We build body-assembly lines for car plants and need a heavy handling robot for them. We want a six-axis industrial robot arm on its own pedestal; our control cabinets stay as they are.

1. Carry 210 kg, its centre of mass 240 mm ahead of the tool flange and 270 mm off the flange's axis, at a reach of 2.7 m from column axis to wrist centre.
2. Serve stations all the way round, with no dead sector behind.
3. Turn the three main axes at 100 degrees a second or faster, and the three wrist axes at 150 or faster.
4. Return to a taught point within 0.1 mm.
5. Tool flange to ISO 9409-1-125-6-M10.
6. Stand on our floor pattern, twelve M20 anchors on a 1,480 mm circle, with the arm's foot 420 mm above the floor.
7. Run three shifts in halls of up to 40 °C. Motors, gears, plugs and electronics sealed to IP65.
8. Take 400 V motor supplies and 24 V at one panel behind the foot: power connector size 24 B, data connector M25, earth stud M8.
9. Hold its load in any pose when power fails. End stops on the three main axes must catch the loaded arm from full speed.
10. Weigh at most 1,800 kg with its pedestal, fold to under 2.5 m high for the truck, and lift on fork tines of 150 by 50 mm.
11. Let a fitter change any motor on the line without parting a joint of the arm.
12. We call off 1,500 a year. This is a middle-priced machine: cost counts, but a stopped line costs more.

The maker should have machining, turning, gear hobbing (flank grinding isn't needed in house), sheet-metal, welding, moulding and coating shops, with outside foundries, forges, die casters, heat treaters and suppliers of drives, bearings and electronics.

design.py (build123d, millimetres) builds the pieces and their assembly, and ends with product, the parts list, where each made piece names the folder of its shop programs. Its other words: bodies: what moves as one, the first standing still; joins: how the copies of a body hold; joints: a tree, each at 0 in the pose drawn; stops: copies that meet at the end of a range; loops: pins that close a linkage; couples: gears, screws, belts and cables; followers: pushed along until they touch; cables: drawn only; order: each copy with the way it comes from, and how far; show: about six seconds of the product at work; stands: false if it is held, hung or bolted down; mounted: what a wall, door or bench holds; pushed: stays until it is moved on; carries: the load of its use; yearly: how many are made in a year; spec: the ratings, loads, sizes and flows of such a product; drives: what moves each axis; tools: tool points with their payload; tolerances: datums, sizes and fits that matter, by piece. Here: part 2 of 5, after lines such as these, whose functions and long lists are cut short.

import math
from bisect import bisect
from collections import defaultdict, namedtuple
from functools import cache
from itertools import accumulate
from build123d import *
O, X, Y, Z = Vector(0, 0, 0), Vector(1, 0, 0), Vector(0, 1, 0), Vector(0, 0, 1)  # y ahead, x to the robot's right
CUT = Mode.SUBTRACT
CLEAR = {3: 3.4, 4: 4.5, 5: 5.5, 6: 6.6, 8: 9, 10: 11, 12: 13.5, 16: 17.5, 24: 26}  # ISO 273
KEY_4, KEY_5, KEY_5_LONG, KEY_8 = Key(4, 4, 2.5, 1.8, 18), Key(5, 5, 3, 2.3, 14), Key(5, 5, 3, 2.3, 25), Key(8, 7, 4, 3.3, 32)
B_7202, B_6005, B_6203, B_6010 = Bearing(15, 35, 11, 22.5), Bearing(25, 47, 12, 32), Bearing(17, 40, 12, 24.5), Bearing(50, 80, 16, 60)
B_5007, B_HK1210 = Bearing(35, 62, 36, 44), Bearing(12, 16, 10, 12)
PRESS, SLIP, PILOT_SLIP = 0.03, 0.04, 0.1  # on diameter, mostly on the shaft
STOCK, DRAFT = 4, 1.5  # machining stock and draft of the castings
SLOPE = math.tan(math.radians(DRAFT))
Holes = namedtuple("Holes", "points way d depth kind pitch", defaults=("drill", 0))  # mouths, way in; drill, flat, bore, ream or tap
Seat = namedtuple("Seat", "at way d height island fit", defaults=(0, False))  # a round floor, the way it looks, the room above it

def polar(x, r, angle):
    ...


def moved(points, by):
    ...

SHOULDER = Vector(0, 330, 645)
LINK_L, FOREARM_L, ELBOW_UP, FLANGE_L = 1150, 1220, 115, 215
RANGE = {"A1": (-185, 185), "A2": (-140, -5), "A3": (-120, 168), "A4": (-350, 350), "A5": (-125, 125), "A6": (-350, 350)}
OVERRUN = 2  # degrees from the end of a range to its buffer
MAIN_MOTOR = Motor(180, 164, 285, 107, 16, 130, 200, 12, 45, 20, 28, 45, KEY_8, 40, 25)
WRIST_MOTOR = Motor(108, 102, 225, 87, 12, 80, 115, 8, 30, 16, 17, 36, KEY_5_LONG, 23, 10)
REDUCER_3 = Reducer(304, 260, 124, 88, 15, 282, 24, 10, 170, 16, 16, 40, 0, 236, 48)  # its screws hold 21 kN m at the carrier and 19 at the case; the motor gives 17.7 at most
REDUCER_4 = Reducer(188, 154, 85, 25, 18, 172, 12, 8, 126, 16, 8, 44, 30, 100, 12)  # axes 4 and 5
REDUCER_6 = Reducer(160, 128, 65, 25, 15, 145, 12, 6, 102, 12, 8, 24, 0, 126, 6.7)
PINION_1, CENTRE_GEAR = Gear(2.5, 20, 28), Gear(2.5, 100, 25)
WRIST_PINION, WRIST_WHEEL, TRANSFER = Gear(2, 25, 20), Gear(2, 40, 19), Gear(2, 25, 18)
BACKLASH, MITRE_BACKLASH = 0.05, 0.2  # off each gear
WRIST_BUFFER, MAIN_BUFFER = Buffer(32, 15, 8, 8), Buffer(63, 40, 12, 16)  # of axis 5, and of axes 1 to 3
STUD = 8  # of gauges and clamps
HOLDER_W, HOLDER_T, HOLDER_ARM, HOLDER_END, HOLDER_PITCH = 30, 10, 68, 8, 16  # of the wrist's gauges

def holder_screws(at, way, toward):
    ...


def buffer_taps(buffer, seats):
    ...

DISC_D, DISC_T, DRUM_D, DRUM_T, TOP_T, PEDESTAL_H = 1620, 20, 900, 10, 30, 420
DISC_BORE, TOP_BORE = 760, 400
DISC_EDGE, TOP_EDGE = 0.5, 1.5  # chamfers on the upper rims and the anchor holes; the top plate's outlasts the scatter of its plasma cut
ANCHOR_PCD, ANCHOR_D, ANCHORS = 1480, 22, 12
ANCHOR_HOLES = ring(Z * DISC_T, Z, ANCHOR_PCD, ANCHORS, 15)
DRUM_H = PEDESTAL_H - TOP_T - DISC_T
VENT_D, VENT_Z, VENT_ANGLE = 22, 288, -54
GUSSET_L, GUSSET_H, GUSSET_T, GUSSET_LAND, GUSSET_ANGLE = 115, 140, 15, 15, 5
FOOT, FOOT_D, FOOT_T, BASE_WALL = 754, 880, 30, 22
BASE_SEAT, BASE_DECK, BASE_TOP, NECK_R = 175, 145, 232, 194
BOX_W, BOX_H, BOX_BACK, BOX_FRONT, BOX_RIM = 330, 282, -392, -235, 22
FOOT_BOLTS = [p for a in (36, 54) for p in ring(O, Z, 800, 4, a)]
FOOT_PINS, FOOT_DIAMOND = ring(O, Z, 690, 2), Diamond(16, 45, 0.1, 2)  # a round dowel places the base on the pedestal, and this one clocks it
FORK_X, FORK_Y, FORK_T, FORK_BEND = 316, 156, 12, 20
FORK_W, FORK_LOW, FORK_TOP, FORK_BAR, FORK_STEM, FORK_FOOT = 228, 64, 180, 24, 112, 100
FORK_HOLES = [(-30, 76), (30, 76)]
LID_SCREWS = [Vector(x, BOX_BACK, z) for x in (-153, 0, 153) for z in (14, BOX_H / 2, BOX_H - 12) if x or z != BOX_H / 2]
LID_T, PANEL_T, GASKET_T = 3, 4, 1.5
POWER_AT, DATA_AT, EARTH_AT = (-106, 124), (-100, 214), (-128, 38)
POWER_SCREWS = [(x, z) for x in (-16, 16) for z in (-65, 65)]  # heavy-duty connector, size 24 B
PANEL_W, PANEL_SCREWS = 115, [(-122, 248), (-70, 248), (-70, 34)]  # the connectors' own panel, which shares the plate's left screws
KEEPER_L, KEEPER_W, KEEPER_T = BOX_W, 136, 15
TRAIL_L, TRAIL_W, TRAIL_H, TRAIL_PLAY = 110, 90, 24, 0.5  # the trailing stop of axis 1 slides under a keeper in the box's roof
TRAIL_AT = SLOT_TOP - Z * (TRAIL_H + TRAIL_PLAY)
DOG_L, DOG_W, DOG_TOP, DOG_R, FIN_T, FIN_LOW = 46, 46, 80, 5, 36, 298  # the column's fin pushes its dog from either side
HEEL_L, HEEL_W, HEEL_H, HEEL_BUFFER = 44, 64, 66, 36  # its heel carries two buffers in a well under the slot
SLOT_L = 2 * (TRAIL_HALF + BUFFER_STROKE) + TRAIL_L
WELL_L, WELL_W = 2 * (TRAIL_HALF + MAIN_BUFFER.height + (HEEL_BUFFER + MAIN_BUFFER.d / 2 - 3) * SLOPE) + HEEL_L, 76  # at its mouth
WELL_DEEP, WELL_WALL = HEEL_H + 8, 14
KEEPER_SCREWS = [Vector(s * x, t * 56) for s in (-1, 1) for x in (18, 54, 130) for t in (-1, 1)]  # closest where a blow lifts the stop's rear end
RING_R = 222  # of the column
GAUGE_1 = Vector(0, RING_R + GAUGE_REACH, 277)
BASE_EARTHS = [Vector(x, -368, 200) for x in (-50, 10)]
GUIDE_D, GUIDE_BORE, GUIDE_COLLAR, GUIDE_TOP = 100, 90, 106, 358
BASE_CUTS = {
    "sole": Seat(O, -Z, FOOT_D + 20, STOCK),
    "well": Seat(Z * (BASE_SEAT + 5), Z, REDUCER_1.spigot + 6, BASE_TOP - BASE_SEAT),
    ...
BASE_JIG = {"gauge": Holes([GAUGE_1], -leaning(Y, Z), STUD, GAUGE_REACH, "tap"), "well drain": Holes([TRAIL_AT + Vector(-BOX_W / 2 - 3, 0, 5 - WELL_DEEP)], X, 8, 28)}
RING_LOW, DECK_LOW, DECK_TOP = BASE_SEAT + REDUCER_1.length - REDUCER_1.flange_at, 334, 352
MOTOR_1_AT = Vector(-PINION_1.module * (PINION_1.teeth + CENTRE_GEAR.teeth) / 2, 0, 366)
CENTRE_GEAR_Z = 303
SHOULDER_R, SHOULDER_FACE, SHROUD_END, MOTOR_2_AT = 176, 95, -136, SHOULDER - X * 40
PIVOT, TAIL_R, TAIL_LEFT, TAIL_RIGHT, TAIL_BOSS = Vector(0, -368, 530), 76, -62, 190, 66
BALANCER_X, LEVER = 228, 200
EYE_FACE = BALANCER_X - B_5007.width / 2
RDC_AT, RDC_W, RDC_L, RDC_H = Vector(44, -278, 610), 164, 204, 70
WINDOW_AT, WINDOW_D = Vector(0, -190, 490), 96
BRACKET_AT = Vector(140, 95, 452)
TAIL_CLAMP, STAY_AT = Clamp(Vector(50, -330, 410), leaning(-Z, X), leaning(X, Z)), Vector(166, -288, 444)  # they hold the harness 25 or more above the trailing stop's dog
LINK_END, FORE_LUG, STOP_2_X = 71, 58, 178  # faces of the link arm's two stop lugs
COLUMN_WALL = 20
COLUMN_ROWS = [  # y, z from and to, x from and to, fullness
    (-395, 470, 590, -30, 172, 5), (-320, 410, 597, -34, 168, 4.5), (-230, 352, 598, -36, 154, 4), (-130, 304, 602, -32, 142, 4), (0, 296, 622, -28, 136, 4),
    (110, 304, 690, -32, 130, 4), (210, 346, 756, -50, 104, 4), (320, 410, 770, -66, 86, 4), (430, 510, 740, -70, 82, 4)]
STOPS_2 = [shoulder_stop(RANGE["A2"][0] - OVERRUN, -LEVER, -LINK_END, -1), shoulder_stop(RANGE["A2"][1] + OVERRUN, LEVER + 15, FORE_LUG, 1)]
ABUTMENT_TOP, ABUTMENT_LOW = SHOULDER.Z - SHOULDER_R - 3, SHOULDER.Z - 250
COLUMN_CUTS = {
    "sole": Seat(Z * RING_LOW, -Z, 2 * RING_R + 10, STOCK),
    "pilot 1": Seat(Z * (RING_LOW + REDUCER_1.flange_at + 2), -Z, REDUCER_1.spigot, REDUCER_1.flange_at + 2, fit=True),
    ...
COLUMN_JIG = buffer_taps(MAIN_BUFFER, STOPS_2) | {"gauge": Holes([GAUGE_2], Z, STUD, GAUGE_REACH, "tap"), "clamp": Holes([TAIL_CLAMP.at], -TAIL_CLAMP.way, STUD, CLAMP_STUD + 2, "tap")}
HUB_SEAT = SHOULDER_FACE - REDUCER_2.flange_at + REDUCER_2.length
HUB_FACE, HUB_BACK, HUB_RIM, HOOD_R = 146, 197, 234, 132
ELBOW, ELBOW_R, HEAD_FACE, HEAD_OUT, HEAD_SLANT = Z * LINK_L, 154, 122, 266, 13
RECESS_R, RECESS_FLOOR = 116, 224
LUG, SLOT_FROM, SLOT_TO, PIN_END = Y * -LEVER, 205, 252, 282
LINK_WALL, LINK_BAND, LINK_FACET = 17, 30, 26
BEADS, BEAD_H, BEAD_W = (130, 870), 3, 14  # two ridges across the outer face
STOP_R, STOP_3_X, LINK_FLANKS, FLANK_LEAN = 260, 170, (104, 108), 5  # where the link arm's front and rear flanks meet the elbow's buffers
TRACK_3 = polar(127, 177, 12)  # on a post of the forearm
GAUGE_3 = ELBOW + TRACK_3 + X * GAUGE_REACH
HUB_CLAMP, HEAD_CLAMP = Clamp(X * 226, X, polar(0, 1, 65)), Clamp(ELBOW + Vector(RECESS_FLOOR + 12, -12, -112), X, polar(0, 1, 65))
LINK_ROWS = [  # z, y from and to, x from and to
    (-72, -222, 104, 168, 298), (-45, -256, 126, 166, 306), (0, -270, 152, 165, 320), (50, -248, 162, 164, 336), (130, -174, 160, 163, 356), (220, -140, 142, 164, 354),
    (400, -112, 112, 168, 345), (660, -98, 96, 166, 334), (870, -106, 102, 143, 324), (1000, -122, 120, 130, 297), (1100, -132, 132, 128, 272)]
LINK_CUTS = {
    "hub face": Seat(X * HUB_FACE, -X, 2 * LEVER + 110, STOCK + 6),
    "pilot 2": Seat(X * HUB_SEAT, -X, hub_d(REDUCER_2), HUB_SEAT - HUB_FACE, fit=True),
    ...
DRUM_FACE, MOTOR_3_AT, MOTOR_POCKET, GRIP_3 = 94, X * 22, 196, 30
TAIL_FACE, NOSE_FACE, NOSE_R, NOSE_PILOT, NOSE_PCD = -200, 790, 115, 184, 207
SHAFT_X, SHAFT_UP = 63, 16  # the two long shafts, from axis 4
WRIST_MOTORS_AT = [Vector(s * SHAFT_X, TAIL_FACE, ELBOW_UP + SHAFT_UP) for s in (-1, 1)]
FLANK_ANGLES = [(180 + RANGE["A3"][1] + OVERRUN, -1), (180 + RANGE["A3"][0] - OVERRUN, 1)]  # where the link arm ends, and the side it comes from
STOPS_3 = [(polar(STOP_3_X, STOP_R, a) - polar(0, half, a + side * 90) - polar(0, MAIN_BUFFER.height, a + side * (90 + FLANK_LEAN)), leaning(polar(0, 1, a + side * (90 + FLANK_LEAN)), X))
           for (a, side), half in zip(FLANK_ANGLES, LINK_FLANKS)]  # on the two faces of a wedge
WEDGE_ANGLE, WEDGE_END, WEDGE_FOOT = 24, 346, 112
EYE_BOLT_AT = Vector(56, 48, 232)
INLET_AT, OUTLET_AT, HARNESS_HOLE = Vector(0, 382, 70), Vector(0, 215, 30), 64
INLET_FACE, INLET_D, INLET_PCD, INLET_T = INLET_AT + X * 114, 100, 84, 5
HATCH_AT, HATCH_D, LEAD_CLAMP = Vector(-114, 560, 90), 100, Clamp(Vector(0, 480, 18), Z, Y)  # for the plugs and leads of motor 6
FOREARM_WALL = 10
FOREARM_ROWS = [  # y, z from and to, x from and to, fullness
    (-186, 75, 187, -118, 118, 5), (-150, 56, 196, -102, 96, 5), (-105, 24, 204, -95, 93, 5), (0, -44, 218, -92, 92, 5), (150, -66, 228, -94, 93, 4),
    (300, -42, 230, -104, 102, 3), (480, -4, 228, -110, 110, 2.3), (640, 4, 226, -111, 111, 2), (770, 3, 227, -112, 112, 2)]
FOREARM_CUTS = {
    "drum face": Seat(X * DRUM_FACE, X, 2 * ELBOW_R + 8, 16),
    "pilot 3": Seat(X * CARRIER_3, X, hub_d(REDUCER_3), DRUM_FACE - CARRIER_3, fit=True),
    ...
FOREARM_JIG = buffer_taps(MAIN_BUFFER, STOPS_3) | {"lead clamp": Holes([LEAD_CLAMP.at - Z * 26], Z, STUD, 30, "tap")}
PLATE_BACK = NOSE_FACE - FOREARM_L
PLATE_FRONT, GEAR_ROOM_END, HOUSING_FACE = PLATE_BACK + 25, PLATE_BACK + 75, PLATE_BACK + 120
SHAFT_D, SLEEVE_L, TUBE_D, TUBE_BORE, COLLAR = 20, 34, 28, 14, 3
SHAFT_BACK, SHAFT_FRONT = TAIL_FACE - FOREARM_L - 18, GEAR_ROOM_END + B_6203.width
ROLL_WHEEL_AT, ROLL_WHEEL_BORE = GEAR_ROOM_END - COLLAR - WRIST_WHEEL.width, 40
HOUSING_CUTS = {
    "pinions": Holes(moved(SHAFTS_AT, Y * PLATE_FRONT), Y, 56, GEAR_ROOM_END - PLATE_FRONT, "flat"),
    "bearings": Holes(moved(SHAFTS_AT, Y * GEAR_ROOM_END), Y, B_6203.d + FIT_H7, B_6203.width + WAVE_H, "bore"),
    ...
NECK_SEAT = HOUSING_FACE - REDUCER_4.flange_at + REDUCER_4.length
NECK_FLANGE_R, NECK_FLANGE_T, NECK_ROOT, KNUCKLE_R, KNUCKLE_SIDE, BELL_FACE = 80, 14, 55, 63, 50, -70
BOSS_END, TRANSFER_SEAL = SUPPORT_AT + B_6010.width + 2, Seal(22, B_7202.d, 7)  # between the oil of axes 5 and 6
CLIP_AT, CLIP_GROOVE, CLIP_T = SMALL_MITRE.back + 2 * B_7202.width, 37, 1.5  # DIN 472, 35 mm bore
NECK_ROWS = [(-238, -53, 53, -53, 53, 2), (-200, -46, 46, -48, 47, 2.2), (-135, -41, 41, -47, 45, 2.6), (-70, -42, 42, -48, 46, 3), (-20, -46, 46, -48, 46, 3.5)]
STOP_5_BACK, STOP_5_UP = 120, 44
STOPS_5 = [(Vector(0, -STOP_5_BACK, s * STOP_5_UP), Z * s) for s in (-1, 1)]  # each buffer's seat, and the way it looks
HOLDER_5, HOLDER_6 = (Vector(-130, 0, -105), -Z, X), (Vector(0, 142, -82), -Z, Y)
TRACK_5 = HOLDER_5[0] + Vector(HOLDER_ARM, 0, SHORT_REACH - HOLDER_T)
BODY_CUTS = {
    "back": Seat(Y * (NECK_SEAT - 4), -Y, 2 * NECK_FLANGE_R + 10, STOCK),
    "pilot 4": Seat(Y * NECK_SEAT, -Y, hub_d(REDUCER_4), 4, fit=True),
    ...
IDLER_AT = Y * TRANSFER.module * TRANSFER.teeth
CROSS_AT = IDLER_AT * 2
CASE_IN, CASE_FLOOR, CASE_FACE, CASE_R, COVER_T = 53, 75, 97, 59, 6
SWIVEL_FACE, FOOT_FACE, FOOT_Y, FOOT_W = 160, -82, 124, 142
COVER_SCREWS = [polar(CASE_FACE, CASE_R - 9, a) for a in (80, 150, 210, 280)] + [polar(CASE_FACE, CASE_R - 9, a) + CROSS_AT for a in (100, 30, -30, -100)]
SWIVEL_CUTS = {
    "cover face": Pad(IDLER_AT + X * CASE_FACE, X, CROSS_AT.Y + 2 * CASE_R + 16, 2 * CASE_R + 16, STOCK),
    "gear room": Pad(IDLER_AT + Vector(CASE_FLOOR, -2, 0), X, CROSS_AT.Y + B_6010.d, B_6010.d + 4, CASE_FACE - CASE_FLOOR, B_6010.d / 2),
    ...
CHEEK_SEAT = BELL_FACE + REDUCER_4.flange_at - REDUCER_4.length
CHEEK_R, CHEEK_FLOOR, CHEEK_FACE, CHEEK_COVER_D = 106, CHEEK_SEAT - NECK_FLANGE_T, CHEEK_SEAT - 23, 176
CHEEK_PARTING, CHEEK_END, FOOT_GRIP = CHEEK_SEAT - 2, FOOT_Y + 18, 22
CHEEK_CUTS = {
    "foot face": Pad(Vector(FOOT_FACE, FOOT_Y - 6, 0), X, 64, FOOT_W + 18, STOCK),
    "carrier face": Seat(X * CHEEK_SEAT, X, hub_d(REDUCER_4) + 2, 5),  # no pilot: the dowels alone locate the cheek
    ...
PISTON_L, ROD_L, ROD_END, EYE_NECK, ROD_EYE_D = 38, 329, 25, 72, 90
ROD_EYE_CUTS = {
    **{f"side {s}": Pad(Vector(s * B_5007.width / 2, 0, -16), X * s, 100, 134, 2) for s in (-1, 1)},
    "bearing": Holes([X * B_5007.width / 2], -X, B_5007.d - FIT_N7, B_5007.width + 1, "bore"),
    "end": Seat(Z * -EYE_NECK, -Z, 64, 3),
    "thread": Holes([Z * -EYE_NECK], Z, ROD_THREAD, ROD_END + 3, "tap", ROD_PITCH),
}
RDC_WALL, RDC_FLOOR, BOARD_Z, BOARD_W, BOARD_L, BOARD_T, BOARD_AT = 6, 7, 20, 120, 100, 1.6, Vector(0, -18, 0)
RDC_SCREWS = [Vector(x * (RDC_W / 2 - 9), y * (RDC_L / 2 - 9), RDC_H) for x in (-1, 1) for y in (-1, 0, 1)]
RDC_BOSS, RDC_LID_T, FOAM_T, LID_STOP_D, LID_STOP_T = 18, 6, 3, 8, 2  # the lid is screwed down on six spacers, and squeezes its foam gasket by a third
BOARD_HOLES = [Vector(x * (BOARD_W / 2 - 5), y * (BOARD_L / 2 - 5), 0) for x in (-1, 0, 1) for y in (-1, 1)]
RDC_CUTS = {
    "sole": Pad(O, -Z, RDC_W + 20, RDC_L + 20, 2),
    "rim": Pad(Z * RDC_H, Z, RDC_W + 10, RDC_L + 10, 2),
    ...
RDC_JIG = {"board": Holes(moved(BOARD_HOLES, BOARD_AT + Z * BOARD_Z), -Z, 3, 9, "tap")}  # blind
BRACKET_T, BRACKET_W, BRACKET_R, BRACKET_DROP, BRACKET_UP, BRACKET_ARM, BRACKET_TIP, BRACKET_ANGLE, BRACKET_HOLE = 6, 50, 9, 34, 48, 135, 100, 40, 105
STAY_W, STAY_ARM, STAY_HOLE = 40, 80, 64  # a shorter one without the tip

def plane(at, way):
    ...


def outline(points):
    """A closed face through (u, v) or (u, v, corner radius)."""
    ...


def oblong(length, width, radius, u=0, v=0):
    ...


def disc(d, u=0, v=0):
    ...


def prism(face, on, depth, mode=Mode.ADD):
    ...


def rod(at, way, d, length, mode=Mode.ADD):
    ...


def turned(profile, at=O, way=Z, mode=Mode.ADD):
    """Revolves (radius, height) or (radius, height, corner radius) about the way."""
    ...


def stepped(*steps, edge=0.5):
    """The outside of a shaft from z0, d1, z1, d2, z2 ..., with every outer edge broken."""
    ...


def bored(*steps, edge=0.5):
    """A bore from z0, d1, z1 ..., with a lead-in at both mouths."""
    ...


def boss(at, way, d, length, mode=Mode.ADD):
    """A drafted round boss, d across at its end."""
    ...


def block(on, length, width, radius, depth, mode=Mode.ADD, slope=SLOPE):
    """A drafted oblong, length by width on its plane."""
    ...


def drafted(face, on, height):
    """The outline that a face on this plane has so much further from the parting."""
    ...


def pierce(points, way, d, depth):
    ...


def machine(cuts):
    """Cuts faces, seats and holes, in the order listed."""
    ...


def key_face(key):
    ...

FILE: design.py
def key_plane(key, d, z):
    return Plane((d / 2 - key.sunk, 0, z), x_dir=Z, z_dir=X)


def keyseat(key, d, z):
    prism(key_face(key), key_plane(key, d, z), key.h, CUT)


def keyed_bore(key, d, z0, z1):
    rod(Z * z0, Z, d, z1 - z0, CUT)
    prism(outline([(0, -key.w / 2), (d / 2 + key.hub, -key.w / 2), (d / 2 + key.hub, key.w / 2), (0, key.w / 2)]), Plane.XY.offset(z0), z1 - z0, CUT)


def flank(module, teeth, backlash, steps):
    """(radius, half angle) up one side of a 20 degree involute tooth."""
    r, pressure = module * teeth / 2, math.radians(20)
    base, root, tip = r * math.cos(pressure), r - 1.25 * module, r + module
    involute = lambda a: math.tan(a) - a
    half = (math.pi * module / 2 - backlash) / (2 * r) + involute(pressure)
    low = max(base, root)
    radii = [low + (tip - low) * (k / steps) ** 1.4 for k in range(steps + 1)]
    return [(root, half)] * (root < base) + [(q, half - involute(math.acos(min(base / q, 1)))) for q in radii]


def tip_r(gear):
    return gear.module * (gear.teeth / 2 + 1)


def gear_face(gear):
    side, edges = flank(gear.module, gear.teeth, BACKLASH, 2), []
    at = lambda r, a: Vector(r * math.cos(a), r * math.sin(a))
    for k in range(gear.teeth):
        middle, following = (2 * math.pi * i / gear.teeth for i in (k, k + 1))
        up, down = [at(r, middle - a) for r, a in side], [at(r, middle + a) for r, a in side[::-1]]
        edges += [Edge.make_line(*up[:2])] * (len(side) > 3) + [Edge.make_three_point_arc(*up[-3:])]
        edges += [Edge.make_three_point_arc(up[-1], at(tip_r(gear), middle), down[0]), Edge.make_three_point_arc(*down[:3])]
        edges += [Edge.make_line(*down[-2:])] * (len(side) > 3)
        edges.append(Edge.make_three_point_arc(down[-1], at(side[0][0], (middle + following) / 2), at(side[0][0], following - side[0][1])))
    return Face(Wire(edges))


def even(rows, count=18):
    """Rows at even steps, on curves that pass through the given ones and never overshoot them."""
    steps = [math.hypot(b[0] - a[0], max(abs(v - u) for u, v in zip(a[1:5], b[1:5]))) for a, b in zip(rows, rows[1:])]
    rates = [[(v - u) / h for u, v in zip(a, b)] for a, b, h in zip(rows, rows[1:], steps)]
    slopes = [rates[0], *([2 * p * q / (p + q) if p * q > 0 else 0 for p, q in zip(a, b)] for a, b in zip(rates, rates[1:])), rates[-1]]
    out = []
    for i in range(count):
        s, k = i * sum(steps) / (count - 1), 0
        while k < len(steps) - 1 and s > steps[k]:
            s, k = s - steps[k], k + 1
        t, h = s / steps[k], steps[k]
        out.append([(1 + 2 * t) * (1 - t) ** 2 * a + t * (1 - t) ** 2 * h * p + t * t * (3 - 2 * t) * b + t * t * (t - 1) * h * q for a, b, p, q in zip(rows[k], rows[k + 1], slopes[k], slopes[k + 1])])
    return out


def inside(rows, wall):
    """The rows of the room within a wall."""
    near = [(rows[max(k - 1, 0)], rows[min(k + 1, len(rows) - 1)]) for k in range(len(rows))]
    return [(r[0], *(r[i] + wall * math.hypot(1, (b[i] - a[i]) / (b[0] - a[0])) * (1 if i % 2 else -1) for i in range(1, 5)), *r[5:]) for r, (a, b) in zip(rows, near)]


def round_section(y, z0, z1, x0, x1, power):
    """A full, rounded outline across y that is highest on the parting, x = 0, and leans in from there."""
    middle, half, edges = (z0 + z1) / 2, (z1 - z0) / 2, []
    for wide in (x1, x0):
        lean, turns = SLOPE * abs(wide), [k * math.pi / 400 for k in range(401)]
        rise = [math.sin(t) ** (2 / power) if 0 < k < 400 else 0 for k, t in enumerate(turns)]
        fine = [Vector(wide * r, y, middle + (half - lean * r) * math.copysign(abs(math.cos(t)) ** (2 / power), math.cos(t))) for t, r in zip(turns, rise)]
        run = [0, *accumulate((b - a).length for a, b in zip(fine, fine[1:]))]
        spots = [(bisect(run, run[-1] * k / 12) - 1, run[-1] * k / 12) for k in range(1, 12)]
        points = [fine[0], *(fine[i] + (fine[i + 1] - fine[i]) * ((s - run[i]) / (run[i + 1] - run[i])) for i, s in spots), fine[-1]]
        ways = [Vector(way * wide, 0, -lean).normalized() * (run[-1] / 12) for way in (1, -1)]
        edges.append(Edge.make_spline(points, ways, parameters=list(range(13)), scale=False))
    return Wire(edges)


def facet_section(z, y0, y1, x0, x1):
    """The link arm's outline: a flat back, two flanks, and a raised band between two facets."""
    return (Plane.XY.offset(z) * outline([
        (x0, 0), (x0 - y0 * SLOPE, y0, 24), (x1 - LINK_FACET, y0, 14), (x1 - 7, -LINK_BAND - 12, 12), (x1 - 1, -LINK_BAND, 12), (x1, 0),
        (x1 - 1, LINK_BAND, 12), (x1 - 7, LINK_BAND + 12, 12), (x1 - LINK_FACET, y1, 14), (x0 + y1 * SLOPE, y1, 24)])).outer_wire()


def core_section(z, y0, y1, x0, x1):
    return (Plane.XY.offset(z) * outline([(x0, 0), (x0 - y0 * SLOPE, y0, 14), (x1 - LINK_FACET + 4, y0, 12), (x1 - 1, 0, 60), (x1 - LINK_FACET + 4, y1, 12), (x0 + y1 * SLOPE, y1, 14)])).outer_wire()


def lofted(rows, section=round_section, count=18):
    add(Solid.make_loft([section(*row) for row in even(rows, count)]))


# ---------------------------------------------------------------- castings: the outside as cast, the cored rooms with their prints, then the machining

@cache
def base_outside():
    with BuildPart() as base:
        block(Plane.XY.offset(-STOCK), FOOT + 2, FOOT + 2, 20, FOOT_T + STOCK)
        boss(Z * -STOCK, Z, FOOT_D, FOOT_T + STOCK, Mode.INTERSECT)
        fillet(base.faces().sort_by(Axis.Z)[-1].edges(), 4)
        turned([(0, 10), (256, 10), (254, FOOT_T + 2), (240, FOOT_T + 14, 20), (NECK_R + 2, 176, 60), (NECK_R, BASE_TOP, 4), (0, BASE_TOP)])
        block(Plane((0, (BOX_BACK + BOX_FRONT) / 2 - 10, -STOCK)), BOX_W + 12, BOX_FRONT - BOX_BACK + 34, 10, BOX_H + STOCK, slope=0.02)  # connector box
        block(Plane((0, -180, 0)), BOX_W, 200, 20, 200)  # cable tunnel
        for angle in (45, 135):  # ribs to the front bolts
            loft([Rot(0, 0, angle) * Pos(0, 0, z) * oblong(length, width, 6, 170 + length / 2) for z, length, width in ((20, 190, 26), (170, 22, 18))])
        loft([drafted(oblong(28, 22, 4, 0, -11), Plane(GAUGE_1), h) for h in (20 - GAUGE_1.Z, 12)])  # post of gauge 1, and its rib
        block(Plane((0, RING_R - 12, 20)), 26, 60, 4, 180)
        block(Plane((0, TRAIL_AT.Y + 20, BOX_H)), BOX_W + 30, KEEPER_W + 42 - 2 * STOCK, 4, STOCK - KEEPER_T, CUT)  # the keeper's bed, the slot and the well
        block(Plane((0, TRAIL_AT.Y, BOX_H)), SLOT_L - 2 * STOCK, TRAIL_W - 2 * STOCK, 8, TRAIL_AT.Z + STOCK - BOX_H, CUT)
        loft([drafted(oblong(WELL_L, WELL_W, 6), plane(TRAIL_AT, -Z), h) for h in (-2 * STOCK, WELL_DEEP)], mode=CUT)
    return base.part


@cache
def base_room():
    with BuildPart() as room:
        turned([(0, -60), (226, -60), (228, -STOCK), (240 - BASE_WALL, FOOT_T + 10, 30), (206 - BASE_WALL, BASE_DECK - 3, 12), (46, BASE_DECK - 3),
                (46, BASE_SEAT + STOCK), (171, BASE_SEAT + STOCK), (176, BASE_SEAT + 12), (177, BASE_TOP), (175, BASE_TOP + 40), (0, BASE_TOP + 40)])
        back = plane((0, BOX_BACK - STOCK - 10, BOX_H / 2 + 1), Y)
        prism(oblong(BOX_W - 2 * BOX_RIM, BOX_H - 2 * BOX_RIM - 2, 14), back, BOX_FRONT - BOX_BACK - 4)
        prism(oblong(240, 96, 20), plane((0, BOX_BACK, FOOT_T + 54), Y), 280)
        prism(oblong(272, 146, 20), plane((0, BOX_BACK, FOOT_T + 75), Y), 190)
        wall, low = -WELL_W / 2 - WELL_WALL, -WELL_DEEP - WELL_WALL
        prism(outline([(-KEEPER_W / 2 - 6, 30), (-KEEPER_W / 2 - 6, -WELL_WALL, 6), (wall, -WELL_WALL, 6), (wall, low, 10), (-wall + 2, low, 10), (-wall + 2, 30)]), Plane(TRAIL_AT - X * BOX_W / 2, Y, X), BOX_W, CUT)  # round the slot and the well
        for at in BASE_EARTHS:
            rod(at - Y * 3, Y, 22, 20, CUT)
        loft([Plane.XY.offset(z) * oblong(w, t, 3, 0, BOX_BACK - STOCK - t / 2) for z, w, t in ((-STOCK, BOX_W + 40, 70), (BOX_H + 14, BOX_W + 24, 60))])
    return room.part


def make_base():
    with BuildPart() as base:
        add(base_outside())
        add(base_room(), mode=CUT)
        machine(BASE_CUTS | BASE_JIG)
    return base.part


def column_stops():  # the fin of axis 1 and the abutment of axis 2
    back, front = ([at.Y + (at.Z - z) * way.Z / way.Y for z in (ABUTMENT_LOW, ABUTMENT_TOP)] for at, way in STOPS_2)
    tip = outline([(back[0], ABUTMENT_LOW), (front[0], ABUTMENT_LOW), (front[1], ABUTMENT_TOP), (back[1], ABUTMENT_TOP)])
    root = outline([(back[0] - 80, ABUTMENT_LOW - 5), (front[0] + 20, ABUTMENT_LOW - 5), (front[1] + 20, ABUTMENT_TOP + 5), (back[1] - 72, ABUTMENT_TOP + 5)])
    edge = DOG_W / 2 + 2 - TRAIL_AT.Y
    fin = outline([(RING_R - 20, FIN_LOW), (edge, FIN_LOW, 4), (edge, ABUTMENT_LOW + 20), (RING_R - 20, DECK_TOP + 4)])
    web = outline([(SHOULDER.Y + y, ABUTMENT_TOP + z) for y, z in ((-56, -8), (66, -8), (74, 30), (-74, 30))])
    with BuildPart() as stops:
        loft([drafted(web, Plane.YZ.offset(SHOULDER_FACE), h) for h in (-SHOULDER_FACE, -2)])
        loft([Plane.YZ * root, *(drafted(tip, Plane.YZ.offset(STOP_2_X), h) for h in (-36, 33))], ruled=True)
        loft([drafted(fin, Plane.YZ.offset(-FIN_T), FIN_T / 2), Plane.YZ * fin, drafted(fin, Plane.YZ, FIN_T / 2)], ruled=True)
    return stops.part


@cache
def column_outside():
    with BuildPart() as column:
        lofted(COLUMN_ROWS)
        turned([(0, RING_LOW - 10), (RING_R, RING_LOW - 10), (RING_R, DECK_TOP - 8, 8), (150, DECK_TOP + 2, 60), (0, DECK_TOP + 8)])
        turned([(0, SHROUD_END), (158, SHROUD_END, 10), (SHOULDER_R - 2, -50, 150), (SHOULDER_R, 0), (SHOULDER_R - 3, SHOULDER_FACE + 10), (0, SHOULDER_FACE + 10)], SHOULDER, X)
        turned([(0, MOTOR_2_AT.X - STOCK), (138, MOTOR_2_AT.X - STOCK, 8), (142, SHROUD_END - 1), (0, SHROUD_END - 1)], SHOULDER, X, CUT)  # round motor 2
        turned([(0, 1), (132, 1, 6), (136, SHOULDER_FACE + STOCK), (SHOULDER_R, SHOULDER_FACE + STOCK), (SHOULDER_R + 1, SHOULDER_FACE + 30), (0, SHOULDER_FACE + 30)], SHOULDER, X, CUT)  # oil room of reducer 2
        turned([(0, TAIL_LEFT - STOCK), (TAIL_R - 2.5, TAIL_LEFT - STOCK), (TAIL_R, 0), (TAIL_R - 5, TAIL_RIGHT + STOCK, 14), (TAIL_BOSS / 2 + STOCK + 1, TAIL_RIGHT + STOCK), (TAIL_BOSS / 2 + STOCK, EYE_FACE + STOCK), (0, EYE_FACE + STOCK)], PIVOT, X)
        block(Plane.YZ.shift_origin((0, 0, MOTOR_1_AT.Z - 14)), 198, 48, 8, -244)  # pad of motor 1
        for depth in (RDC_AT.X + RDC_W / 2 - 6, RDC_AT.X - RDC_W / 2 + 6):  # pad of the resolver box
            block(Plane.YZ.shift_origin((0, RDC_AT.Y, RDC_AT.Z - 34)), RDC_L - 4, 82, 8, depth)
        boss((0, BRACKET_AT.Y, BRACKET_AT.Z), X, 50, BRACKET_AT.X + STOCK)
        boss(STAY_AT - X * 60, X, 42, 60 + STOCK)
        loft([drafted(oblong(34, 40, 5, 0, 20), plane(TAIL_CLAMP.at, X), h) for h in (-TAIL_CLAMP.at.X, 16)])  # boss of the tail's clamp
        add(column_stops())
    return column.part


@cache
def column_room():
    with BuildPart() as room:
        lofted(inside([(-360, 446, 594, -32, 168, 4), *COLUMN_ROWS[1:-2], (300, 398, 768, -63, 89, 4)], COLUMN_WALL))
        rod(Z * 200, Z, 2 * RING_R + 200, DECK_TOP - 200, CUT)
        rod(SHOULDER - X * 150, X, 2 * SHOULDER_R - 24, 300, CUT)
        turned([(0, RING_LOW - 60), (RING_R + 12, RING_LOW - 54), (RING_R + 12, RING_LOW - STOCK), (174, RING_LOW - STOCK), (174, DECK_LOW, 4), (54, DECK_LOW), (54, DECK_TOP + 50, 30), (0, DECK_TOP + 50)])
        turned([(0, TAIL_LEFT - 60), (50, TAIL_LEFT - 60), (53, 0), (50, 128, 16), (0, 128)], PIVOT, X)
        boss(WINDOW_AT + X * 20, -X, WINDOW_D, 110)
    return room.part


def make_column():
    with BuildPart() as column:
        add(column_outside())
        add(column_room(), mode=CUT)
        machine(COLUMN_CUTS | COLUMN_JIG)
    return column.part


@cache
def link_arm_outside():
    back, rise = HUB_FACE - 2 * STOCK, 200 * SLOPE
    with BuildPart() as hub:
        turned([(0, back - 1), (SHOULDER_R - 1, back - 1), (SHOULDER_R - 1, HUB_RIM, 16), (0, HUB_RIM + 30)], O, X)
        prism(outline([(back, 0), (back + rise, -200), (300, -200), (300, 200), (back + rise, 200)]), Plane.XY.offset(-200), 400, Mode.INTERSECT)
    with BuildPart() as link:
        rod(ELBOW + X * (HEAD_FACE - 10), X, 2 * ELBOW_R, 220)
        split(bisect_by=Plane(ELBOW + X * HEAD_OUT, z_dir=X.rotate(Axis.Y, -HEAD_SLANT)), keep=Keep.BOTTOM)
        fillet(link.faces().sort_by(Axis.X)[-1].edges(), 18)
        lofted(LINK_ROWS, facet_section, 32)
        for z, y0, y1, x0, x1 in (row for row in LINK_ROWS if row[0] in BEADS):
            add(Solid.make_loft([facet_section(z + k * BEAD_W / 2, y0 + 8, y1 - 8, x0 + 60, x1 + BEAD_H * (-1 if k else 1)) for k in (-1, 0, 1)], True))
        block(plane((HUB_FACE + 29, 0, -14), Y), 76, 126, 6, -LEVER - 32)  # the two stop lugs of the shoulder
        block(plane((HUB_FACE + 38, 0, FORE_LUG + 48), Y), 74, 96, 6, LEVER + 48)
        prism(outline([(-300, -80), (300, -80), (300, 300 * SLOPE - LINK_END), (0, -LINK_END), (-300, 300 * SLOPE - LINK_END)]), Plane.YZ, 400, CUT)  # draft on its end
        add(hub.part)
        block(plane((GAUGE_3.X - 9, ELBOW_R - 14, GAUGE_3.Z), Y), 27, 32, 3, 48)  # ear of gauge 3
    return link.part


@cache
def link_arm_room():
    with BuildPart() as room:
        lofted(inside([(70, -130, 130, 170, 340), (140, -136, 140, 164, 356), *LINK_ROWS[5:-2], (1020, -120, 118, 130, 292)], LINK_WALL), core_section)
        rod(X * 100, X, 2 * SHOULDER_R - 20, HUB_BACK - 100, CUT)
        rod(ELBOW + X * 100, X, 2 * ELBOW_R + 4, 220, CUT)
        prism(outline([(-HOOD_R, -210), (10, -210), (10, -HOOD_R, 10), (HOOD_R, -HOOD_R, 110), (HOOD_R, HOOD_R, 110), (-HOOD_R, HOOD_R, 110)]), Plane.YZ.offset(HUB_BACK), 200)  # under the hood
        prism(oblong(40, 36, 4, HOOD_R, -40), Plane.YZ.offset(HUB_RIM), HUB_BACK + 200 - HUB_RIM)  # blunts the hood's edge
        prism(outline([(-300, -140), (-120, -140), (-120, -5), (-245, 160), (-300, 160)]), Plane.YZ.offset(SLOT_FROM), SLOT_TO - SLOT_FROM)  # slot of the rod eye
        rod(LUG + X * (SLOT_FROM - 1), X, B_5007.land, EYE_FACE + STOCK - SLOT_FROM, CUT)
        rod(ELBOW + X * RECESS_FLOOR, X, 2 * RECESS_R, 140)
        prism(outline([(-46, -172, 40), (46, -172, 40), (84, -70), (-84, -70)]), Plane.YZ.offset(RECESS_FLOOR).shift_origin(ELBOW + X * RECESS_FLOOR), 140)  # the harness's way out
        prism(oblong(84, 44, 12, -24), Plane.YZ.offset(HUB_BACK), HUB_CLAMP.at.X + STOCK - HUB_BACK, CUT)
        rod(HEAD_CLAMP.at + X * 2, -X, 32, 16, CUT)
        turned([(0, 80), (132, 84), (132, HUB_SEAT - STOCK), (0, HUB_SEAT - STOCK)], O, X)
        turned([(0, 50), (ELBOW_R + 3, 54), (ELBOW_R + 3, HEAD_FACE - STOCK), (126, HEAD_FACE - STOCK), (126, HEAD_FACE + REDUCER_3.flange_at - 2), (0, HEAD_FACE + REDUCER_3.flange_at - 2)], ELBOW, X)
    return room.part


def make_link_arm():
    with BuildPart() as link:
        add(link_arm_outside())
        add(link_arm_room(), mode=CUT)
        machine(LINK_CUTS)
    return link.part


def elbow_wedge():  # its foot spreads a blow over the flank and into the drum
    half = MAIN_BUFFER.d / 2 + 1
    seats = [[at + X.cross(way).normalized() * (s * side * half) for s in (1, -1)] for (at, way), (_, side) in zip(STOPS_3, FLANK_ANGLES)]
    tail = [polar(0, WEDGE_END, WEDGE_ANGLE + 4 * side) for _, side in FLANK_ANGLES]
    wedge = outline([(p.Y, p.Z) for p in (*seats[0], *tail, *seats[1][::-1])])
    foot = outline([(p.Y, p.Z, 16) for p in (polar(0, r, WEDGE_ANGLE + a) for r, a in ((182, -26), (WEDGE_END + 14, -11), (WEDGE_END + 14, 9), (182, 26)))])
    with BuildPart() as stop:
        loft([drafted(foot, Plane.YZ.offset(WEDGE_FOOT), h) for h in (-60, 0)])
        fillet(stop.faces().sort_by(Axis.X)[-1].edges(), 4)
        loft([drafted(wedge, Plane.YZ.offset(STOP_3_X), h) for h in (WEDGE_FOOT - STOP_3_X - 8, half)])
        boss(TRACK_3 - X * 40, X, 26, 40 + STOCK)
    return stop.part


@cache
def forearm_outside():
    with BuildPart() as arm:
        lofted(FOREARM_ROWS, count=28)
        turned([(0, -14), (ELBOW_R - 1, -14, 10), (ELBOW_R + 1, 0), (ELBOW_R - 1.5, DRUM_FACE + STOCK), (0, DRUM_FACE + STOCK)], O, X)
        turned([(0, NOSE_FACE - 60), (NOSE_R - 8, NOSE_FACE - 60), (NOSE_R, NOSE_FACE - 44), (NOSE_R, NOSE_FACE + 10), (0, NOSE_FACE + 10)], Z * ELBOW_UP, Y)
        for side in (-1, 1):
            block(Plane.YZ.shift_origin((0, TAIL_FACE + 10, ELBOW_UP + SHAFT_UP)), 28, 126, 4, side * 122, slope=0.019)  # plate of the wrist motors
            block(Plane.YZ.shift_origin((0, EYE_BOLT_AT.Y, EYE_BOLT_AT.Z - 34)), 52, 78, 8, side * 80)  # pad for a load on the forearm
        add(elbow_wedge())
        boss(INLET_AT, X, INLET_D + 2, INLET_FACE.X + STOCK)
        boss((0, HATCH_AT.Y, HATCH_AT.Z), -X, 2 * TAIL_R - 6, STOCK - HATCH_AT.X)
    return arm.part


@cache
def forearm_room():
    with BuildPart() as room:
        lofted(inside([(-176, 70, 189, -113, 112, 5), *FOREARM_ROWS[1:-1], (NOSE_FACE - 40, 3, 227, -112, 112, 2)], FOREARM_WALL), count=24)
        prism(oblong(MOTOR_POCKET + 28, MOTOR_POCKET + 28, 40), Plane.YZ.offset(-130), 260, CUT)
        rod(INLET_FACE, -X, INLET_D, 20, CUT)
        rod(HATCH_AT, X, 2 * TAIL_R - 6, 22, CUT)
        rod(LEAD_CLAMP.at, -Z, 26, 30, CUT)
        boss(HATCH_AT + X * 80, -X, HATCH_D - 2, 130)
        turned([(0, NOSE_FACE - 60), (88, NOSE_FACE - 60), (88, NOSE_FACE + STOCK), (NOSE_R + 8, NOSE_FACE + STOCK), (NOSE_R + 8, NOSE_FACE + 70), (0, NOSE_FACE + 74)], Z * ELBOW_UP, Y)
        for at in WRIST_MOTORS_AT:
            rod(at - Y * 20, Y, 52, 60)
        for side in (-1, 1):
            loft([Plane.YZ.offset(x) * oblong(t, w, 1, TAIL_FACE - 1 - t / 2, ELBOW_UP + SHAFT_UP) for x, t, w in ((0, 64, 70), (side * 94, 60, 64))])
        block(plane(MOTOR_3_AT - X * STOCK, -X), MOTOR_POCKET + 6, MOTOR_POCKET + 6, 26, 160)
        boss(INLET_AT + X * 50, X, HARNESS_HOLE, 100)
        boss(OUTLET_AT - X * 40, -X, HARNESS_HOLE, 100)
    return room.part


def make_forearm():
    with BuildPart() as arm:
        add(forearm_outside())
        add(forearm_room(), mode=CUT)
        machine(FOREARM_CUTS | FOREARM_JIG)
    return arm.part


@cache
def wrist_housing_outside():
    back, front = PLATE_FRONT - STOCK, HOUSING_FACE + STOCK
    with BuildPart() as housing:
        turned([(21, GEAR_ROOM_END), (86, GEAR_ROOM_END, 4), (88, back), (NOSE_R + 2.5, back), (NOSE_R + STOCK, GEAR_ROOM_END), (NOSE_R + 2.5, front), (74, front), (73, front - 26, 3), (22, front - 26)], O, Y)
    return housing.part


HOUSING = stepped(PLATE_FRONT, 2 * NOSE_R, HOUSING_FACE, edge=1), bored(GEAR_ROOM_END - 2, 50, HOUSING_FACE - REDUCER_4.flange_at - 1, REDUCER_4.spigot, HOUSING_FACE)


def make_wrist_housing():
    with BuildPart() as housing:
        add(wrist_housing_outside())
        turned([(0, PLATE_FRONT), *HOUSING[0], *HOUSING[1][::-1]], O, Y, Mode.INTERSECT)
        machine(HOUSING_CUTS)
    return housing.part


@cache
def wrist_body_outside():
    with BuildPart() as body:
        lofted(NECK_ROWS, count=10)
        turned([(0, NECK_SEAT - 14), (NECK_FLANGE_R, NECK_SEAT - 14), (NECK_FLANGE_R, NECK_SEAT + NECK_FLANGE_T + 2), (0, NECK_SEAT + NECK_FLANGE_T + 18)], O, Y)
        turned([(0, BELL_FACE - 10), (REDUCER_4.d / 2, BELL_FACE - 10), (REDUCER_4.d / 2, -34, 10), (KNUCKLE_R, -18, 14), (KNUCKLE_R, KNUCKLE_SIDE + 2, 8),
                (31, KNUCKLE_SIDE + STOCK), (29, BOSS_END + 3), (0, BOSS_END + STOCK)], O, X)
        for at, way in STOPS_5:
            boss(at - way * 12, way, WRIST_BUFFER.d + 4, 12)
        block(plane(TRACK_5 + Z * 12, -Z), 15, 26, 3, 12)  # track of gauge 5
    return body.part


@cache
def wrist_body_room():
    with BuildPart() as room:
        turned([(0, BELL_FACE - 54), (100, BELL_FACE - 50), (100, BELL_FACE - STOCK), (73, BELL_FACE - STOCK), (73, -48), (52, -48), (52, 39.5, 8), (0, 39.5)], O, X)
        turned([(0, NECK_SEAT - 60), (86, NECK_SEAT - 56), (86, NECK_SEAT - 8), (36, NECK_SEAT - 8), (26, -150, 100), (26, -88), (20.5, -82), (20.5, -30), (0, -30)], O, Y)
    return room.part


def make_wrist_body():
    with BuildPart() as body:
        add(wrist_body_outside())
        add(wrist_body_room(), mode=CUT)
        machine(BODY_CUTS | buffer_taps(WRIST_BUFFER, STOPS_5))
        seat = NECK_SEAT + NECK_FLANGE_T
        turned([(NECK_ROOT, seat), (NECK_FLANGE_R + 5, seat), (NECK_FLANGE_R + 5, seat + 8), (NECK_ROOT, seat + 8)], O, Y, CUT)  # under the screw heads
        rod(X * CLIP_AT, X, CLIP_GROOVE, CLIP_T + 0.1, CUT)
    return body.part

def case_face(less=0):
    return oblong(CROSS_AT.Y + 2 * (CASE_R - less), 2 * (CASE_R - less), CASE_R - less - 1, IDLER_AT.Y)


@cache
def swivel_housing_outside():
    lean = math.radians(RANGE["A5"][1] + OVERRUN - 90)
    cone = [(r, (STOP_5_UP + WRIST_BUFFER.height + r * math.sin(lean)) / math.cos(lean), 10) for r in (33, REDUCER_6.d / 2)]  # it lands flat on the buffers
    with BuildPart() as swivel:
        for side in (-1, 1):
            block(Plane(((CASE_IN + CASE_FACE + STOCK) / 2, IDLER_AT.Y, 0)), CASE_FACE + STOCK - CASE_IN, 260, 4, side * (CASE_R + 2))
        prism(case_face(), Plane.YZ, CASE_FACE + 10, Mode.INTERSECT)
        turned([(0, 98), *cone, (REDUCER_6.d / 2, SWIVEL_FACE + 10), (0, SWIVEL_FACE + 10)], O, Y)
        block(plane(HOLDER_6[0] + Vector(0, 3, 10), -Z), HOLDER_W + 2, 24, 3, 12)
        turned([(0, -6), (32, -4, 12), (33, CASE_IN + 5), (0, CASE_IN + 5)], CROSS_AT, X)
        for side in (-1, 1):
            block(Plane((FOOT_FACE + 24, FOOT_Y, 0)), 56, 34, 4, side * FOOT_W / 2)
    return swivel.part


@cache
def swivel_housing_room():
    with BuildPart() as room:
        turned([(0, 108), (26, 108, 4), (26, 146), (60, 146), (60, SWIVEL_FACE + STOCK), (86, SWIVEL_FACE + STOCK), (86, SWIVEL_FACE + 60), (0, SWIVEL_FACE + 64)], O, Y)
        prism(outline([(76, -24, 23), (150, -24), (150, 24), (76, 24, 23)]), Plane.YZ.offset(5), 33)
    return room.part


def make_swivel_housing():
    with BuildPart() as swivel:
        add(swivel_housing_outside())
        add(swivel_housing_room(), mode=CUT)
        machine(SWIVEL_CUTS)
        rod(CROSS_AT + X * CLIP_AT, X, CLIP_GROOVE, CLIP_T + 0.1, CUT)
    return swivel.part


@cache
def swivel_cheek_outside():
    rim = FOOT_FACE + STOCK
    with BuildPart() as cheek:
        turned([(0, rim), (CHEEK_R, rim), (CHEEK_R + 1, CHEEK_PARTING), (CHEEK_R, CHEEK_FACE - STOCK, 20), (69, CHEEK_FACE - STOCK), (68, CHEEK_FLOOR - 3, 3), (0, CHEEK_FLOOR - 3)], O, X)
        block(plane((CHEEK_PARTING, CHEEK_END - 31, 0), X), 62, FOOT_W + 2, 8, rim - CHEEK_PARTING)
        turned([(0, rim), (98.5, rim), (97, CHEEK_SEAT + 5, 8), (50, CHEEK_SEAT + 5), (42, CHEEK_PARTING), (0, CHEEK_PARTING)], O, X, CUT)
    return cheek.part


def make_swivel_cheek():
    with BuildPart() as cheek:
        add(swivel_cheek_outside())
        machine(CHEEK_CUTS)
    return cheek.part


@cache
def rod_eye_outside():
    half = B_5007.width / 2 + 2
    with BuildPart() as eye:
        for side in (-1, 1):
            block(Plane.YZ.shift_origin((0, 0, -EYE_NECK + 19)), 42, 44, 3, side * half)
        turned([(28, -half), (ROD_EYE_D / 2 - 0.6, -half), (ROD_EYE_D / 2, 0), (ROD_EYE_D / 2 - 0.6, half), (28, half), (27, 0)], O, X)
    return eye.part


def make_rod_eye():
    with BuildPart() as eye:
        add(rod_eye_outside())
        machine(ROD_EYE_CUTS)
    return eye.part


@cache
def resolver_box_outside():
    top = Plane.XY.offset(RDC_H + 2)
    with BuildPart() as hollow:
        block(top, RDC_W - 2 * RDC_WALL, RDC_L - 2 * RDC_WALL, 6, RDC_FLOOR - RDC_H - 2)
        for p in RDC_SCREWS:
            block(Plane((p.X * 1.04, p.Y * 1.03, 0)), RDC_BOSS + 10, RDC_BOSS + 10, 8, RDC_H + 4, CUT)
        for p in BOARD_HOLES:
            boss(p + BOARD_AT, Z, 8, BOARD_Z + 2, CUT)
    with BuildPart() as box:
        block(Plane.XY.offset(-2), RDC_W + 4, RDC_L + 4, 8, RDC_H + 4)
        add(hollow.part, mode=CUT)
    return box.part


def make_resolver_box():
    with BuildPart() as box:
        add(resolver_box_outside())
        machine(RDC_CUTS | RDC_JIG)
    return box.part


# ---------------------------------------------------------------- plate and sheet

def make_floor_disc():
    with BuildPart() as floor:
        with BuildSketch():
            Circle(DISC_D / 2)
            Circle(DISC_BORE / 2, mode=CUT)
        extrude(amount=DISC_T)
        pierce(ANCHOR_HOLES, -Z, ANCHOR_D, DISC_T)
        chamfer([edge for edge in floor.faces().sort_by(Axis.Z)[-1].edges() if not math.isclose(edge.radius, DISC_BORE / 2)], DISC_EDGE)
    return floor.part


def make_pedestal_drum():
    with BuildPart() as drum:
        with BuildSketch():
            Circle(DRUM_D / 2)
            Circle(DRUM_D / 2 - DRUM_T, mode=CUT)
        extrude(amount=DRUM_H)
        rod((DRUM_D / 2 + 5, 0, VENT_Z), -X, VENT_D, 2 * DRUM_T, CUT)
    return drum.part


TOP_CUTS = {"bolts": Holes(moved(FOOT_BOLTS, Z * TOP_T), -Z, 24, TOP_T + 6, "tap"), "pins": Holes(moved(FOOT_PINS, Z * TOP_T), -Z, 16, TOP_T + 3, "ream")}
TOP_PLATE = TOP_T + 2
TOP_FACE = {"face": Seat(Z * TOP_T, Z, DRUM_D + 20, TOP_PLATE - TOP_T, TOP_BORE + 26)}  # a rim stays round the bore for the clamps


def make_pedestal_top():
    with BuildPart() as top:
        with BuildSketch():
            Circle(DRUM_D / 2)
            Circle(TOP_BORE / 2, mode=CUT)
        extrude(amount=TOP_PLATE)
        machine(TOP_FACE | TOP_CUTS)
        chamfer(top.edges().group_by(SortBy.LENGTH)[-1].sort_by(Axis.Z)[-1], TOP_EDGE)
    return top.part


def make_gusset():
    with BuildPart() as gusset:
        prism(outline([(0, 0), (GUSSET_L, 0), (GUSSET_L, GUSSET_LAND), (GUSSET_LAND, GUSSET_H), (0, GUSSET_H)]), Plane.XY, GUSSET_T)
    return gusset.part


def fork_frame(low):
    """The upright of a fork pocket, from the height low up."""
    half, stem = FORK_W / 2, FORK_STEM / 2
    side = [(stem, low), (stem, FORK_LOW, 10), (half, FORK_LOW, 10), (half, FORK_TOP, 14)]
    return outline(side + [(-p[0], *p[1:]) for p in side[::-1]]) - oblong(FORK_W - 2 * FORK_BAR, FORK_TOP - FORK_LOW - 2 * FORK_BAR, 8, 0, (FORK_LOW + FORK_TOP) / 2)


def make_fork_pocket():
    outer = FORK_BEND + FORK_T
    with BuildPart() as pocket:
        prism(outline([(0, outer + 5), (0, 0, outer), (FORK_FOOT, 0), (FORK_FOOT, FORK_T), (FORK_T, FORK_T, FORK_BEND), (FORK_T, outer + 5)]), Plane.YZ.offset(-FORK_STEM / 2), FORK_STEM)
        prism(fork_frame(outer + 5), Plane.XZ.offset(-FORK_T), FORK_T)
        pierce([(x, y, 0) for x, y in FORK_HOLES], Z, CLEAR[16], FORK_T)
    return pocket.part


def lid_blank(thickness):
    prism(oblong(BOX_W, BOX_H - 4, 4, 0, BOX_H / 2 + 1), Plane.XY, thickness)
    pierce([(p.X, p.Z, 0) for p in LID_SCREWS], Z, CLEAR[6], thickness)


def panel_window():
    return oblong(60, 210, 6, -110, 131)


def make_connector_plate():
    with BuildPart() as lid:
        lid_blank(PANEL_T)
        prism(panel_window(), Plane.XY, PANEL_T, CUT)
        pierce(PANEL_SCREWS, Z, 5, PANEL_T)
    return lid.part


def panel_blank(thickness):
    prism(oblong(PANEL_W, BOX_H - 4, 4, (PANEL_W - BOX_W) / 2, BOX_H / 2 + 1), Plane.XY, thickness)
    pierce([(p.X, p.Z, 0) for p in LID_SCREWS[:3]], Z, CLEAR[6], thickness)
    pierce(PANEL_SCREWS, Z, CLEAR[5], thickness)


def make_connector_panel():
    with BuildPart() as panel:
        panel_blank(PANEL_T)
        prism(oblong(35, 112, 3, *POWER_AT), Plane.XY, PANEL_T, CUT)
        pierce([Vector(POWER_AT) + Vector(p) for p in POWER_SCREWS], Z, 4, PANEL_T)
        pierce([DATA_AT], Z, 25.5, PANEL_T)
        pierce([EARTH_AT], Z, CLEAR[8], PANEL_T)
    return panel.part


def make_panel_gasket():
    with BuildPart() as gasket:
        panel_blank(GASKET_T)
        prism(panel_window(), Plane.XY, GASKET_T, CUT)
    return gasket.part


KEEPER_CUTS = {"screws": Holes(moved(KEEPER_SCREWS, Z * KEEPER_T), -Z, CLEAR[12], KEEPER_T + 1)}


def keeper_face():
    return oblong(KEEPER_L, KEEPER_W, 6) - oblong(SLOT_L - TRAIL_L + DOG_L + 2 * DOG_R, DOG_W + 2 * DOG_R, 8)


def make_stop_keeper():
    with BuildPart() as keeper:
        prism(keeper_face(), Plane.XY, KEEPER_T)
        machine(KEEPER_CUTS)
    return keeper.part


STOPS_1 = [(Vector(s * HEEL_L / 2, 0, -HEEL_BUFFER), X * s) for s in (-1, 1)]
TRAIL_CUTS = {"buffers": Holes([STOPS_1[0][0]], X, MAIN_BUFFER.stud, HEEL_L + 4, "tap")}


def make_trailing_stop():
    with BuildPart() as stop:
        prism(oblong(TRAIL_L, TRAIL_W, BASE_CUTS["slot"].radius), Plane.XY, TRAIL_H)
        prism(oblong(DOG_L, DOG_W, DOG_R), Plane.XY, DOG_TOP)
        prism(oblong(HEEL_L, HEEL_W, DOG_R), Plane.XY.offset(-HEEL_H), HEEL_H)
        fillet([edge for face in stop.faces().filter_by(Plane.XY) for wire in face.inner_wires() for edge in wire.edges()], DOG_R)
        machine(TRAIL_CUTS)
    return stop.part


def make_connector_gasket():
    with BuildPart() as gasket:
        lid_blank(GASKET_T)
        prism(oblong(BOX_W - 2 * BOX_RIM, BOX_H - 2 * BOX_RIM - 2, 14, 0, BOX_H / 2 + 1), Plane.XY, GASKET_T, CUT)
    return gasket.part


def make_tail_cover():  # a second one shuts the forearm's hatch
    with BuildPart() as cover:
        rod(O, Z, 2 * TAIL_R - 8, LID_T)
        pierce([(p.Y - PIVOT.Y, p.Z - PIVOT.Z) for p in COLUMN_CUTS["cover"].points], Z, CLEAR[6], LID_T)
    return cover.part


def make_resolver_lid():
    with BuildPart() as lid:
        prism(oblong(RDC_W, RDC_L, 8), Plane.XY, RDC_LID_T)
        pierce([(p.X, p.Y) for p in RDC_SCREWS], Z, CLEAR[5], RDC_LID_T)
    return lid.part


def gasket_opening():
    """It passes inside the lid's screws."""
    x0, x1, y0, y1, half = RDC_W / 2 - RDC_BOSS, RDC_W / 2 - RDC_WALL, RDC_L / 2 - RDC_BOSS, RDC_L / 2 - RDC_WALL, RDC_BOSS / 2 + 3
    quarter = [(x0, half, 8), (x1, half, 2), (x1, y0, 2), (x0, y0, 8), (x0, y1, 2)]
    return [(s * x, t * y, r) for s, t in ((1, 1), (-1, 1), (-1, -1), (1, -1)) for x, y, r in quarter[::s * t]]


def make_resolver_gasket():  # before it is squeezed
    with BuildPart() as gasket:
        prism(oblong(RDC_W, RDC_L, 8) - outline(gasket_opening()), Plane.XY, FOAM_T)
        pierce([(p.X, p.Y) for p in RDC_SCREWS], Z, LID_STOP_D, FOAM_T)
    return gasket.part


def make_resolver_board():
    with BuildPart() as board:
        Box(BOARD_W, BOARD_L, BOARD_T, align=(Align.CENTER, Align.CENTER, Align.MIN))
        pierce(BOARD_HOLES, Z, 3.2, BOARD_T)
    return board.part


def make_gear_cover():
    with BuildPart() as cover:
        prism(case_face(1), Plane.XY, COVER_T)
        pierce([(p.Y, p.Z) for p in COVER_SCREWS], Z, CLEAR[6], COVER_T)
    return cover.part


def make_gear_gasket():
    room = SWIVEL_CUTS["gear room"]
    with BuildPart() as gasket:
        prism(case_face(1) - oblong(room.length, room.width, room.radius, room.at.Y), Plane.XY, GASKET_T)
        pierce([(p.Y, p.Z) for p in COVER_SCREWS], Z, CLEAR[6], GASKET_T)
    return gasket.part


def make_cheek_cover():
    with BuildPart() as cover:
        rod(O, Z, CHEEK_COVER_D, LID_T)
        pierce([(p.Y, p.Z) for p in CHEEK_CUTS["cover"].points], Z, CLEAR[5], LID_T)
    return cover.part


def holder_cuts(arm):
    return {"screws": Holes(holder_screws(Z * HOLDER_T, Z, X), -Z, CLEAR[6], HOLDER_T + 1), "gauge": Holes([Vector(arm, 0, HOLDER_T)], -Z, STUD, HOLDER_T + 3, "tap")}


def make_gauge_holder(arm):
    with BuildPart() as holder:
        with Locations(X * -HOLDER_END):
            Box(arm + 2 * HOLDER_END, HOLDER_W, HOLDER_T, align=(Align.MIN, Align.CENTER, Align.MIN))
        machine(holder_cuts(arm))
    return holder.part


def make_harness_bracket():
    t, r, a = BRACKET_T, BRACKET_R, math.radians(BRACKET_ANGLE)
    tip = Vector(BRACKET_ARM + BRACKET_TIP * math.cos(a), -BRACKET_TIP * math.sin(a))
    with BuildPart() as bracket:
        prism(outline([(0, BRACKET_UP), (0, 0, r + t), (BRACKET_ARM, 0, r), (tip.X, tip.Y), (tip.X + t * math.sin(a), tip.Y + t * math.cos(a)),
                       (BRACKET_ARM + t * math.tan(a / 2), t, r + t), (t, t, r), (t, BRACKET_UP)]), Plane.XZ.offset(-BRACKET_W / 2), BRACKET_W)
        pierce([(0, p.Y - BRACKET_AT.Y, BRACKET_DROP) for p in COLUMN_CUTS["bracket"].points], X, CLEAR[6], t)
        pierce([X * BRACKET_HOLE], Z, CLEAR[STUD], t)
    return bracket.part


def make_harness_stay():
    t, r = BRACKET_T, BRACKET_R
    with BuildPart() as stay:
        prism(outline([(0, BRACKET_UP), (0, 0, r + t), (STAY_ARM, 0), (STAY_ARM, t), (t, t, r), (t, BRACKET_UP)]), Plane.XZ.offset(-STAY_W / 2), STAY_W)
        pierce([(0, p.Y - STAY_AT.Y, BRACKET_DROP) for p in COLUMN_CUTS["stay"].points], X, CLEAR[6], t)
        pierce([X * STAY_HOLE], Z, CLEAR[STUD], t)
    return stay.part


# ---------------------------------------------------------------- turned pieces: (radius, z) along the outside, then back along the bore

def lathe(outside, bore=None):
    turned(outside + (bore or [(0, outside[0][1]), (0, outside[-1][1])])[::-1])


def teeth(gear, z):
    prism(disc(2 * tip_r(gear) + 2) - gear_face(gear), Plane.XY.offset(z), gear.width, CUT)


def blank_d(gear):
    return 2 * tip_r(gear) - 0.1


GUIDE = stepped(BASE_DECK - 3, GUIDE_D + 3 * PRESS, BASE_SEAT - 6, GUIDE_COLLAR, BASE_SEAT - 0.5, GUIDE_D, GUIDE_TOP, edge=1), bored(BASE_DECK - 3, GUIDE_BORE, GUIDE_TOP, edge=1.5)


def make_cable_guide():
    with BuildPart() as guide:
        lathe(*GUIDE)
    return guide.part


PINION_1_Z = CENTRE_GEAR_Z - 1.5
PINION_1_NECK = MOTOR_1_AT.Z - MAIN_MOTOR.nose - PINION_1_Z
MOTOR_PINION = stepped(0, blank_d(PINION_1), PINION_1.width, 38, PINION_1_NECK, MAIN_MOTOR.bore + PRESS, PINION_1_NECK + MAIN_MOTOR.bore_depth - 2)
PINION_1_KEY = PINION_1_NECK + MAIN_MOTOR.bore_depth / 2


def make_motor_pinion():
    with BuildPart() as pinion:
        lathe(MOTOR_PINION)
        teeth(PINION_1, 0)
        keyseat(KEY_8, MAIN_MOTOR.bore, PINION_1_KEY)
    return pinion.part


CENTRE_GEAR_BORE = 116
CENTRE_WHEEL = stepped(0, blank_d(CENTRE_GEAR), CENTRE_GEAR.width), bored(0, CENTRE_GEAR_BORE, CENTRE_GEAR.width)
ROLL_WHEEL = stepped(0, blank_d(WRIST_WHEEL), WRIST_WHEEL.width), bored(0, ROLL_WHEEL_BORE, WRIST_WHEEL.width)
BEND_WHEEL = stepped(0, B_6005.land + 2, COLLAR, blank_d(WRIST_WHEEL), COLLAR + WRIST_WHEEL.width), bored(0, B_6005.bore, COLLAR + WRIST_WHEEL.width)
GEAR_ROOM = GEAR_ROOM_END - PLATE_FRONT
SHAFT_PINION = stepped(0, B_6203.land + 2, COLLAR, blank_d(WRIST_PINION), COLLAR + WRIST_PINION.width, B_6203.land + 2, GEAR_ROOM), bored(0, B_6203.bore, GEAR_ROOM)


def keyed_wheel(profile, gear, z, key):
    bore = profile[1]
    with BuildPart() as wheel:
        lathe(*profile)
        teeth(gear, z)
        keyed_bore(key, 2 * bore[1][0], bore[0][1], bore[-1][1])
    return wheel.part


def make_centre_gear():
    return keyed_wheel(CENTRE_WHEEL, CENTRE_GEAR, 0, KEY_8)


def make_roll_wheel():
    return keyed_wheel(ROLL_WHEEL, WRIST_WHEEL, 0, KEY_5)


def make_bend_wheel():
    return keyed_wheel(BEND_WHEEL, WRIST_WHEEL, COLLAR, KEY_5)


def make_shaft_pinion():  # turned end for end on the other shaft
    return keyed_wheel(SHAFT_PINION, WRIST_PINION, COLLAR, KEY_5)


DRIVE_SHAFT_L = SHAFT_FRONT - SHAFT_BACK
SLEEVE_AT = PLATE_BACK - 16 - SLEEVE_L - SHAFT_BACK
STUB_KEY, STUB_SEAT, SPLINE_AT, STUB_END = 17, WRIST_MOTOR.bore_depth - 2, 72, 118
PILOT_D, PILOT_PLAY, PILOT_END, SLEEVE_MOUTH = 22, 0.03, 56, 38  # the stub's ground pilot carries the shaft's end, so the teeth pass torque only
STUB_CORD, GREASE_CAP_L = 2, 6  # they lie in grease, between an O-ring on the pilot and a cap in the sleeve
